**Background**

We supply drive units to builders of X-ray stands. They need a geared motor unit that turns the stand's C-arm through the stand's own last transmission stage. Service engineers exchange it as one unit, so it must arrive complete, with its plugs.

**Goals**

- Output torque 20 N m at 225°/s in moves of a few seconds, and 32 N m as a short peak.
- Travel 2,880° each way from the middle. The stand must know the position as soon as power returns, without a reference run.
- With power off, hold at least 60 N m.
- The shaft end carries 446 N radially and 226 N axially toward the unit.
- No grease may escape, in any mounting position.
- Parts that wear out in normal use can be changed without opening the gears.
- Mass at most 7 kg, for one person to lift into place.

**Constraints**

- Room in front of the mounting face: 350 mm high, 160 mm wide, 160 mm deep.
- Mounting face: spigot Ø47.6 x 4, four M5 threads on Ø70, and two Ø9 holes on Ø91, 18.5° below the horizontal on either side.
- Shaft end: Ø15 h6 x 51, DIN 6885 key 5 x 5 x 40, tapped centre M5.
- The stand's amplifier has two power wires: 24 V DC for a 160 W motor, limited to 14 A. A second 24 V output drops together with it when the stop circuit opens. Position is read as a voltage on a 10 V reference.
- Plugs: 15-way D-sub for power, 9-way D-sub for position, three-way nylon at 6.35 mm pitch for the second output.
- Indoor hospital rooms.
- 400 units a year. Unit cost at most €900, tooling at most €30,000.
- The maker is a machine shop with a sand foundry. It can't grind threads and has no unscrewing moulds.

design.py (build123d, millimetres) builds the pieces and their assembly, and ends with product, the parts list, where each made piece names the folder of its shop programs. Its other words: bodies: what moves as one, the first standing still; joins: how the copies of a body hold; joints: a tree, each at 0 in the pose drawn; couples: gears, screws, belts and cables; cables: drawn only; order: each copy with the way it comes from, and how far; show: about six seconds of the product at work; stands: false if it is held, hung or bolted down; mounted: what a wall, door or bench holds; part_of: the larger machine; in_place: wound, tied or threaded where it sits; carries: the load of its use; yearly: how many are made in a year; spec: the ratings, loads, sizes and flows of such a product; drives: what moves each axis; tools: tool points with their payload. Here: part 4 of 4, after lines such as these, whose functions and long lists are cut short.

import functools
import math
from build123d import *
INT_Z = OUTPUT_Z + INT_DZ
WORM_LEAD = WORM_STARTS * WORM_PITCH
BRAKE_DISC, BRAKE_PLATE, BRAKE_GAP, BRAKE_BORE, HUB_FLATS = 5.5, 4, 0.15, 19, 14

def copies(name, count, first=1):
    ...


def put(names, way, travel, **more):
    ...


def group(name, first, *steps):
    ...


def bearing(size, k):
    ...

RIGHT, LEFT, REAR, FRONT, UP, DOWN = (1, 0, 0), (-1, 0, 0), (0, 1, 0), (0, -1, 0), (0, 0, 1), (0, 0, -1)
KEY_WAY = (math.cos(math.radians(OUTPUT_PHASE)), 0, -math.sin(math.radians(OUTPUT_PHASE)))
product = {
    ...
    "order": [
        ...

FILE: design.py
        group("panel", "Bracket-1", put(copies("Clinch nut", 2), REAR, 10),
              put(["Sensor plug shell-1", "Sensor plug insert-1"], RIGHT, 15), put(copies("Jack post", 2), LEFT, 12),
              put(["Screen terminal-1", "Screen terminal sleeve-1"], RIGHT, 12), put(["Earth terminal-1", "Earth terminal sleeve-1"], RIGHT, 12), put(copies("Post nut, thread lock", 2), RIGHT, 12),
              put("Brake connector-1", RIGHT, 30)),
        {"put": ["Gear housing-1"]},
        put(bearing(6002, 1), REAR, 70),
        # One hand holds each wheel through the side opening while the other pushes its shaft through it; the key's round nose finds the keyway before a bearing is pressed
        {"put": ["Worm wheel-1"], "path": [[0, 1.5, 0], [-10, 0, 5], [-95, 0, 0]]}, put("@pinion", REAR, 65), put("Pinion shim-1", REAR, 15), put("Bore circlip 32-1", REAR, 15),
        put("Wheel ring-1", FRONT, 25), put(bearing(6900, 1), FRONT, 25), put("Wheel shim-1", FRONT, 20), put("Bore circlip 22-1", FRONT, 20),
        {"put": ["Output gear-1"], "path": [[0, 1, 0], [-2, 0, 1.5], [-6, 0, -4.5], [-70, 0, 0]]}, put("@shaft", REAR, 95),
        # The motor goes straight in while its worm rolls the wheel round
        put("@motor", DOWN, 55, lead=WORM_LEAD, at=[0, 0, INT_Z]), put(copies("Motor washer", 4), UP, 5), put(copies("Motor screw, thread lock", 4), UP, 17),
        # Until the caps and the flange close them, all three shims can be changed from outside
        put("Front end cap-1", FRONT, 10), put("Rear end cap-1", REAR, 10), put("@flange", REAR, 105), put(copies("Flange screw, thread lock", 4), REAR, 50),
        put("Flange seal-1", REAR, 65), put("Shaft seal-1", FRONT, 30), put("Output key-1", KEY_WAY, 10),
        # The gear room takes 100 g of synthetic worm gear grease before the cover goes on
        put("Cover gasket-1", LEFT, 15), put("Side cover-1", LEFT, 15), put(copies("Spring washer", 2), LEFT, 10), put(copies("Cover screw", 2), LEFT, 20),
        put("Bracket spacer-1", LEFT, 10), put("@panel", FRONT, 100), put("Spacer screw, thread lock-1", LEFT, 15), put(copies("Spring washer", 3, 3), LEFT, 10), put(copies("Bracket screw", 3), LEFT, 20),
        put(["Motor plug shell-1", "Motor plug insert-1"], RIGHT, 15), put(["Plug hood-1", "Hood ferrule-1"], LEFT, 15), put(copies("Screw lock", 2), RIGHT, 15),
        put("Small pulley-1", FRONT, 20), put("Pulley set screw, thread lock-1", KEY_WAY, 10),
        put("@potentiometer", UP, 60), put(copies("Sensor washer", 2), FRONT, 25), put(copies("Sensor screw, thread lock", 2), FRONT, 25),
        # With output and potentiometer at mid travel, the endless belt is slipped over the flanges, and the sensor plate is drawn outward and tightened
        {"put": ["Sensor belt-1"], "in_place": "wound"},
        {"put": ["Heat-shrink sleeve-1", *copies("Wire marker", 2)], "in_place": "threaded"},  # onto their cables, before these are soldered or crimped
        {"put": [*copies("Bracket tie", 2), *copies("Cable tie", 2)], "in_place": "tied"},
    ],
    "show": [
        {"move": {"brake": BRAKE_GAP}, "seconds": 0.4},
        {"move": {"output": 540}, "seconds": 2.6},
        {"move": {"output": 0}, "seconds": 2.6},
        {"move": {"brake": 0}, "seconds": 0.4},
    ],
    "stands": False,
    "mounted": ["Output flange-1"],
    "part_of": "C-arm X-ray stand",
    "spec": {
        "grams": 6300,
        "volts": 24,
        "watts": 160,
        "mates": [["Output flange-1", "PCD 70"], ["Output shaft-1", "M5"]],
        "loads": [{"joint": "output", "newton_metres": 32}],
    },
}
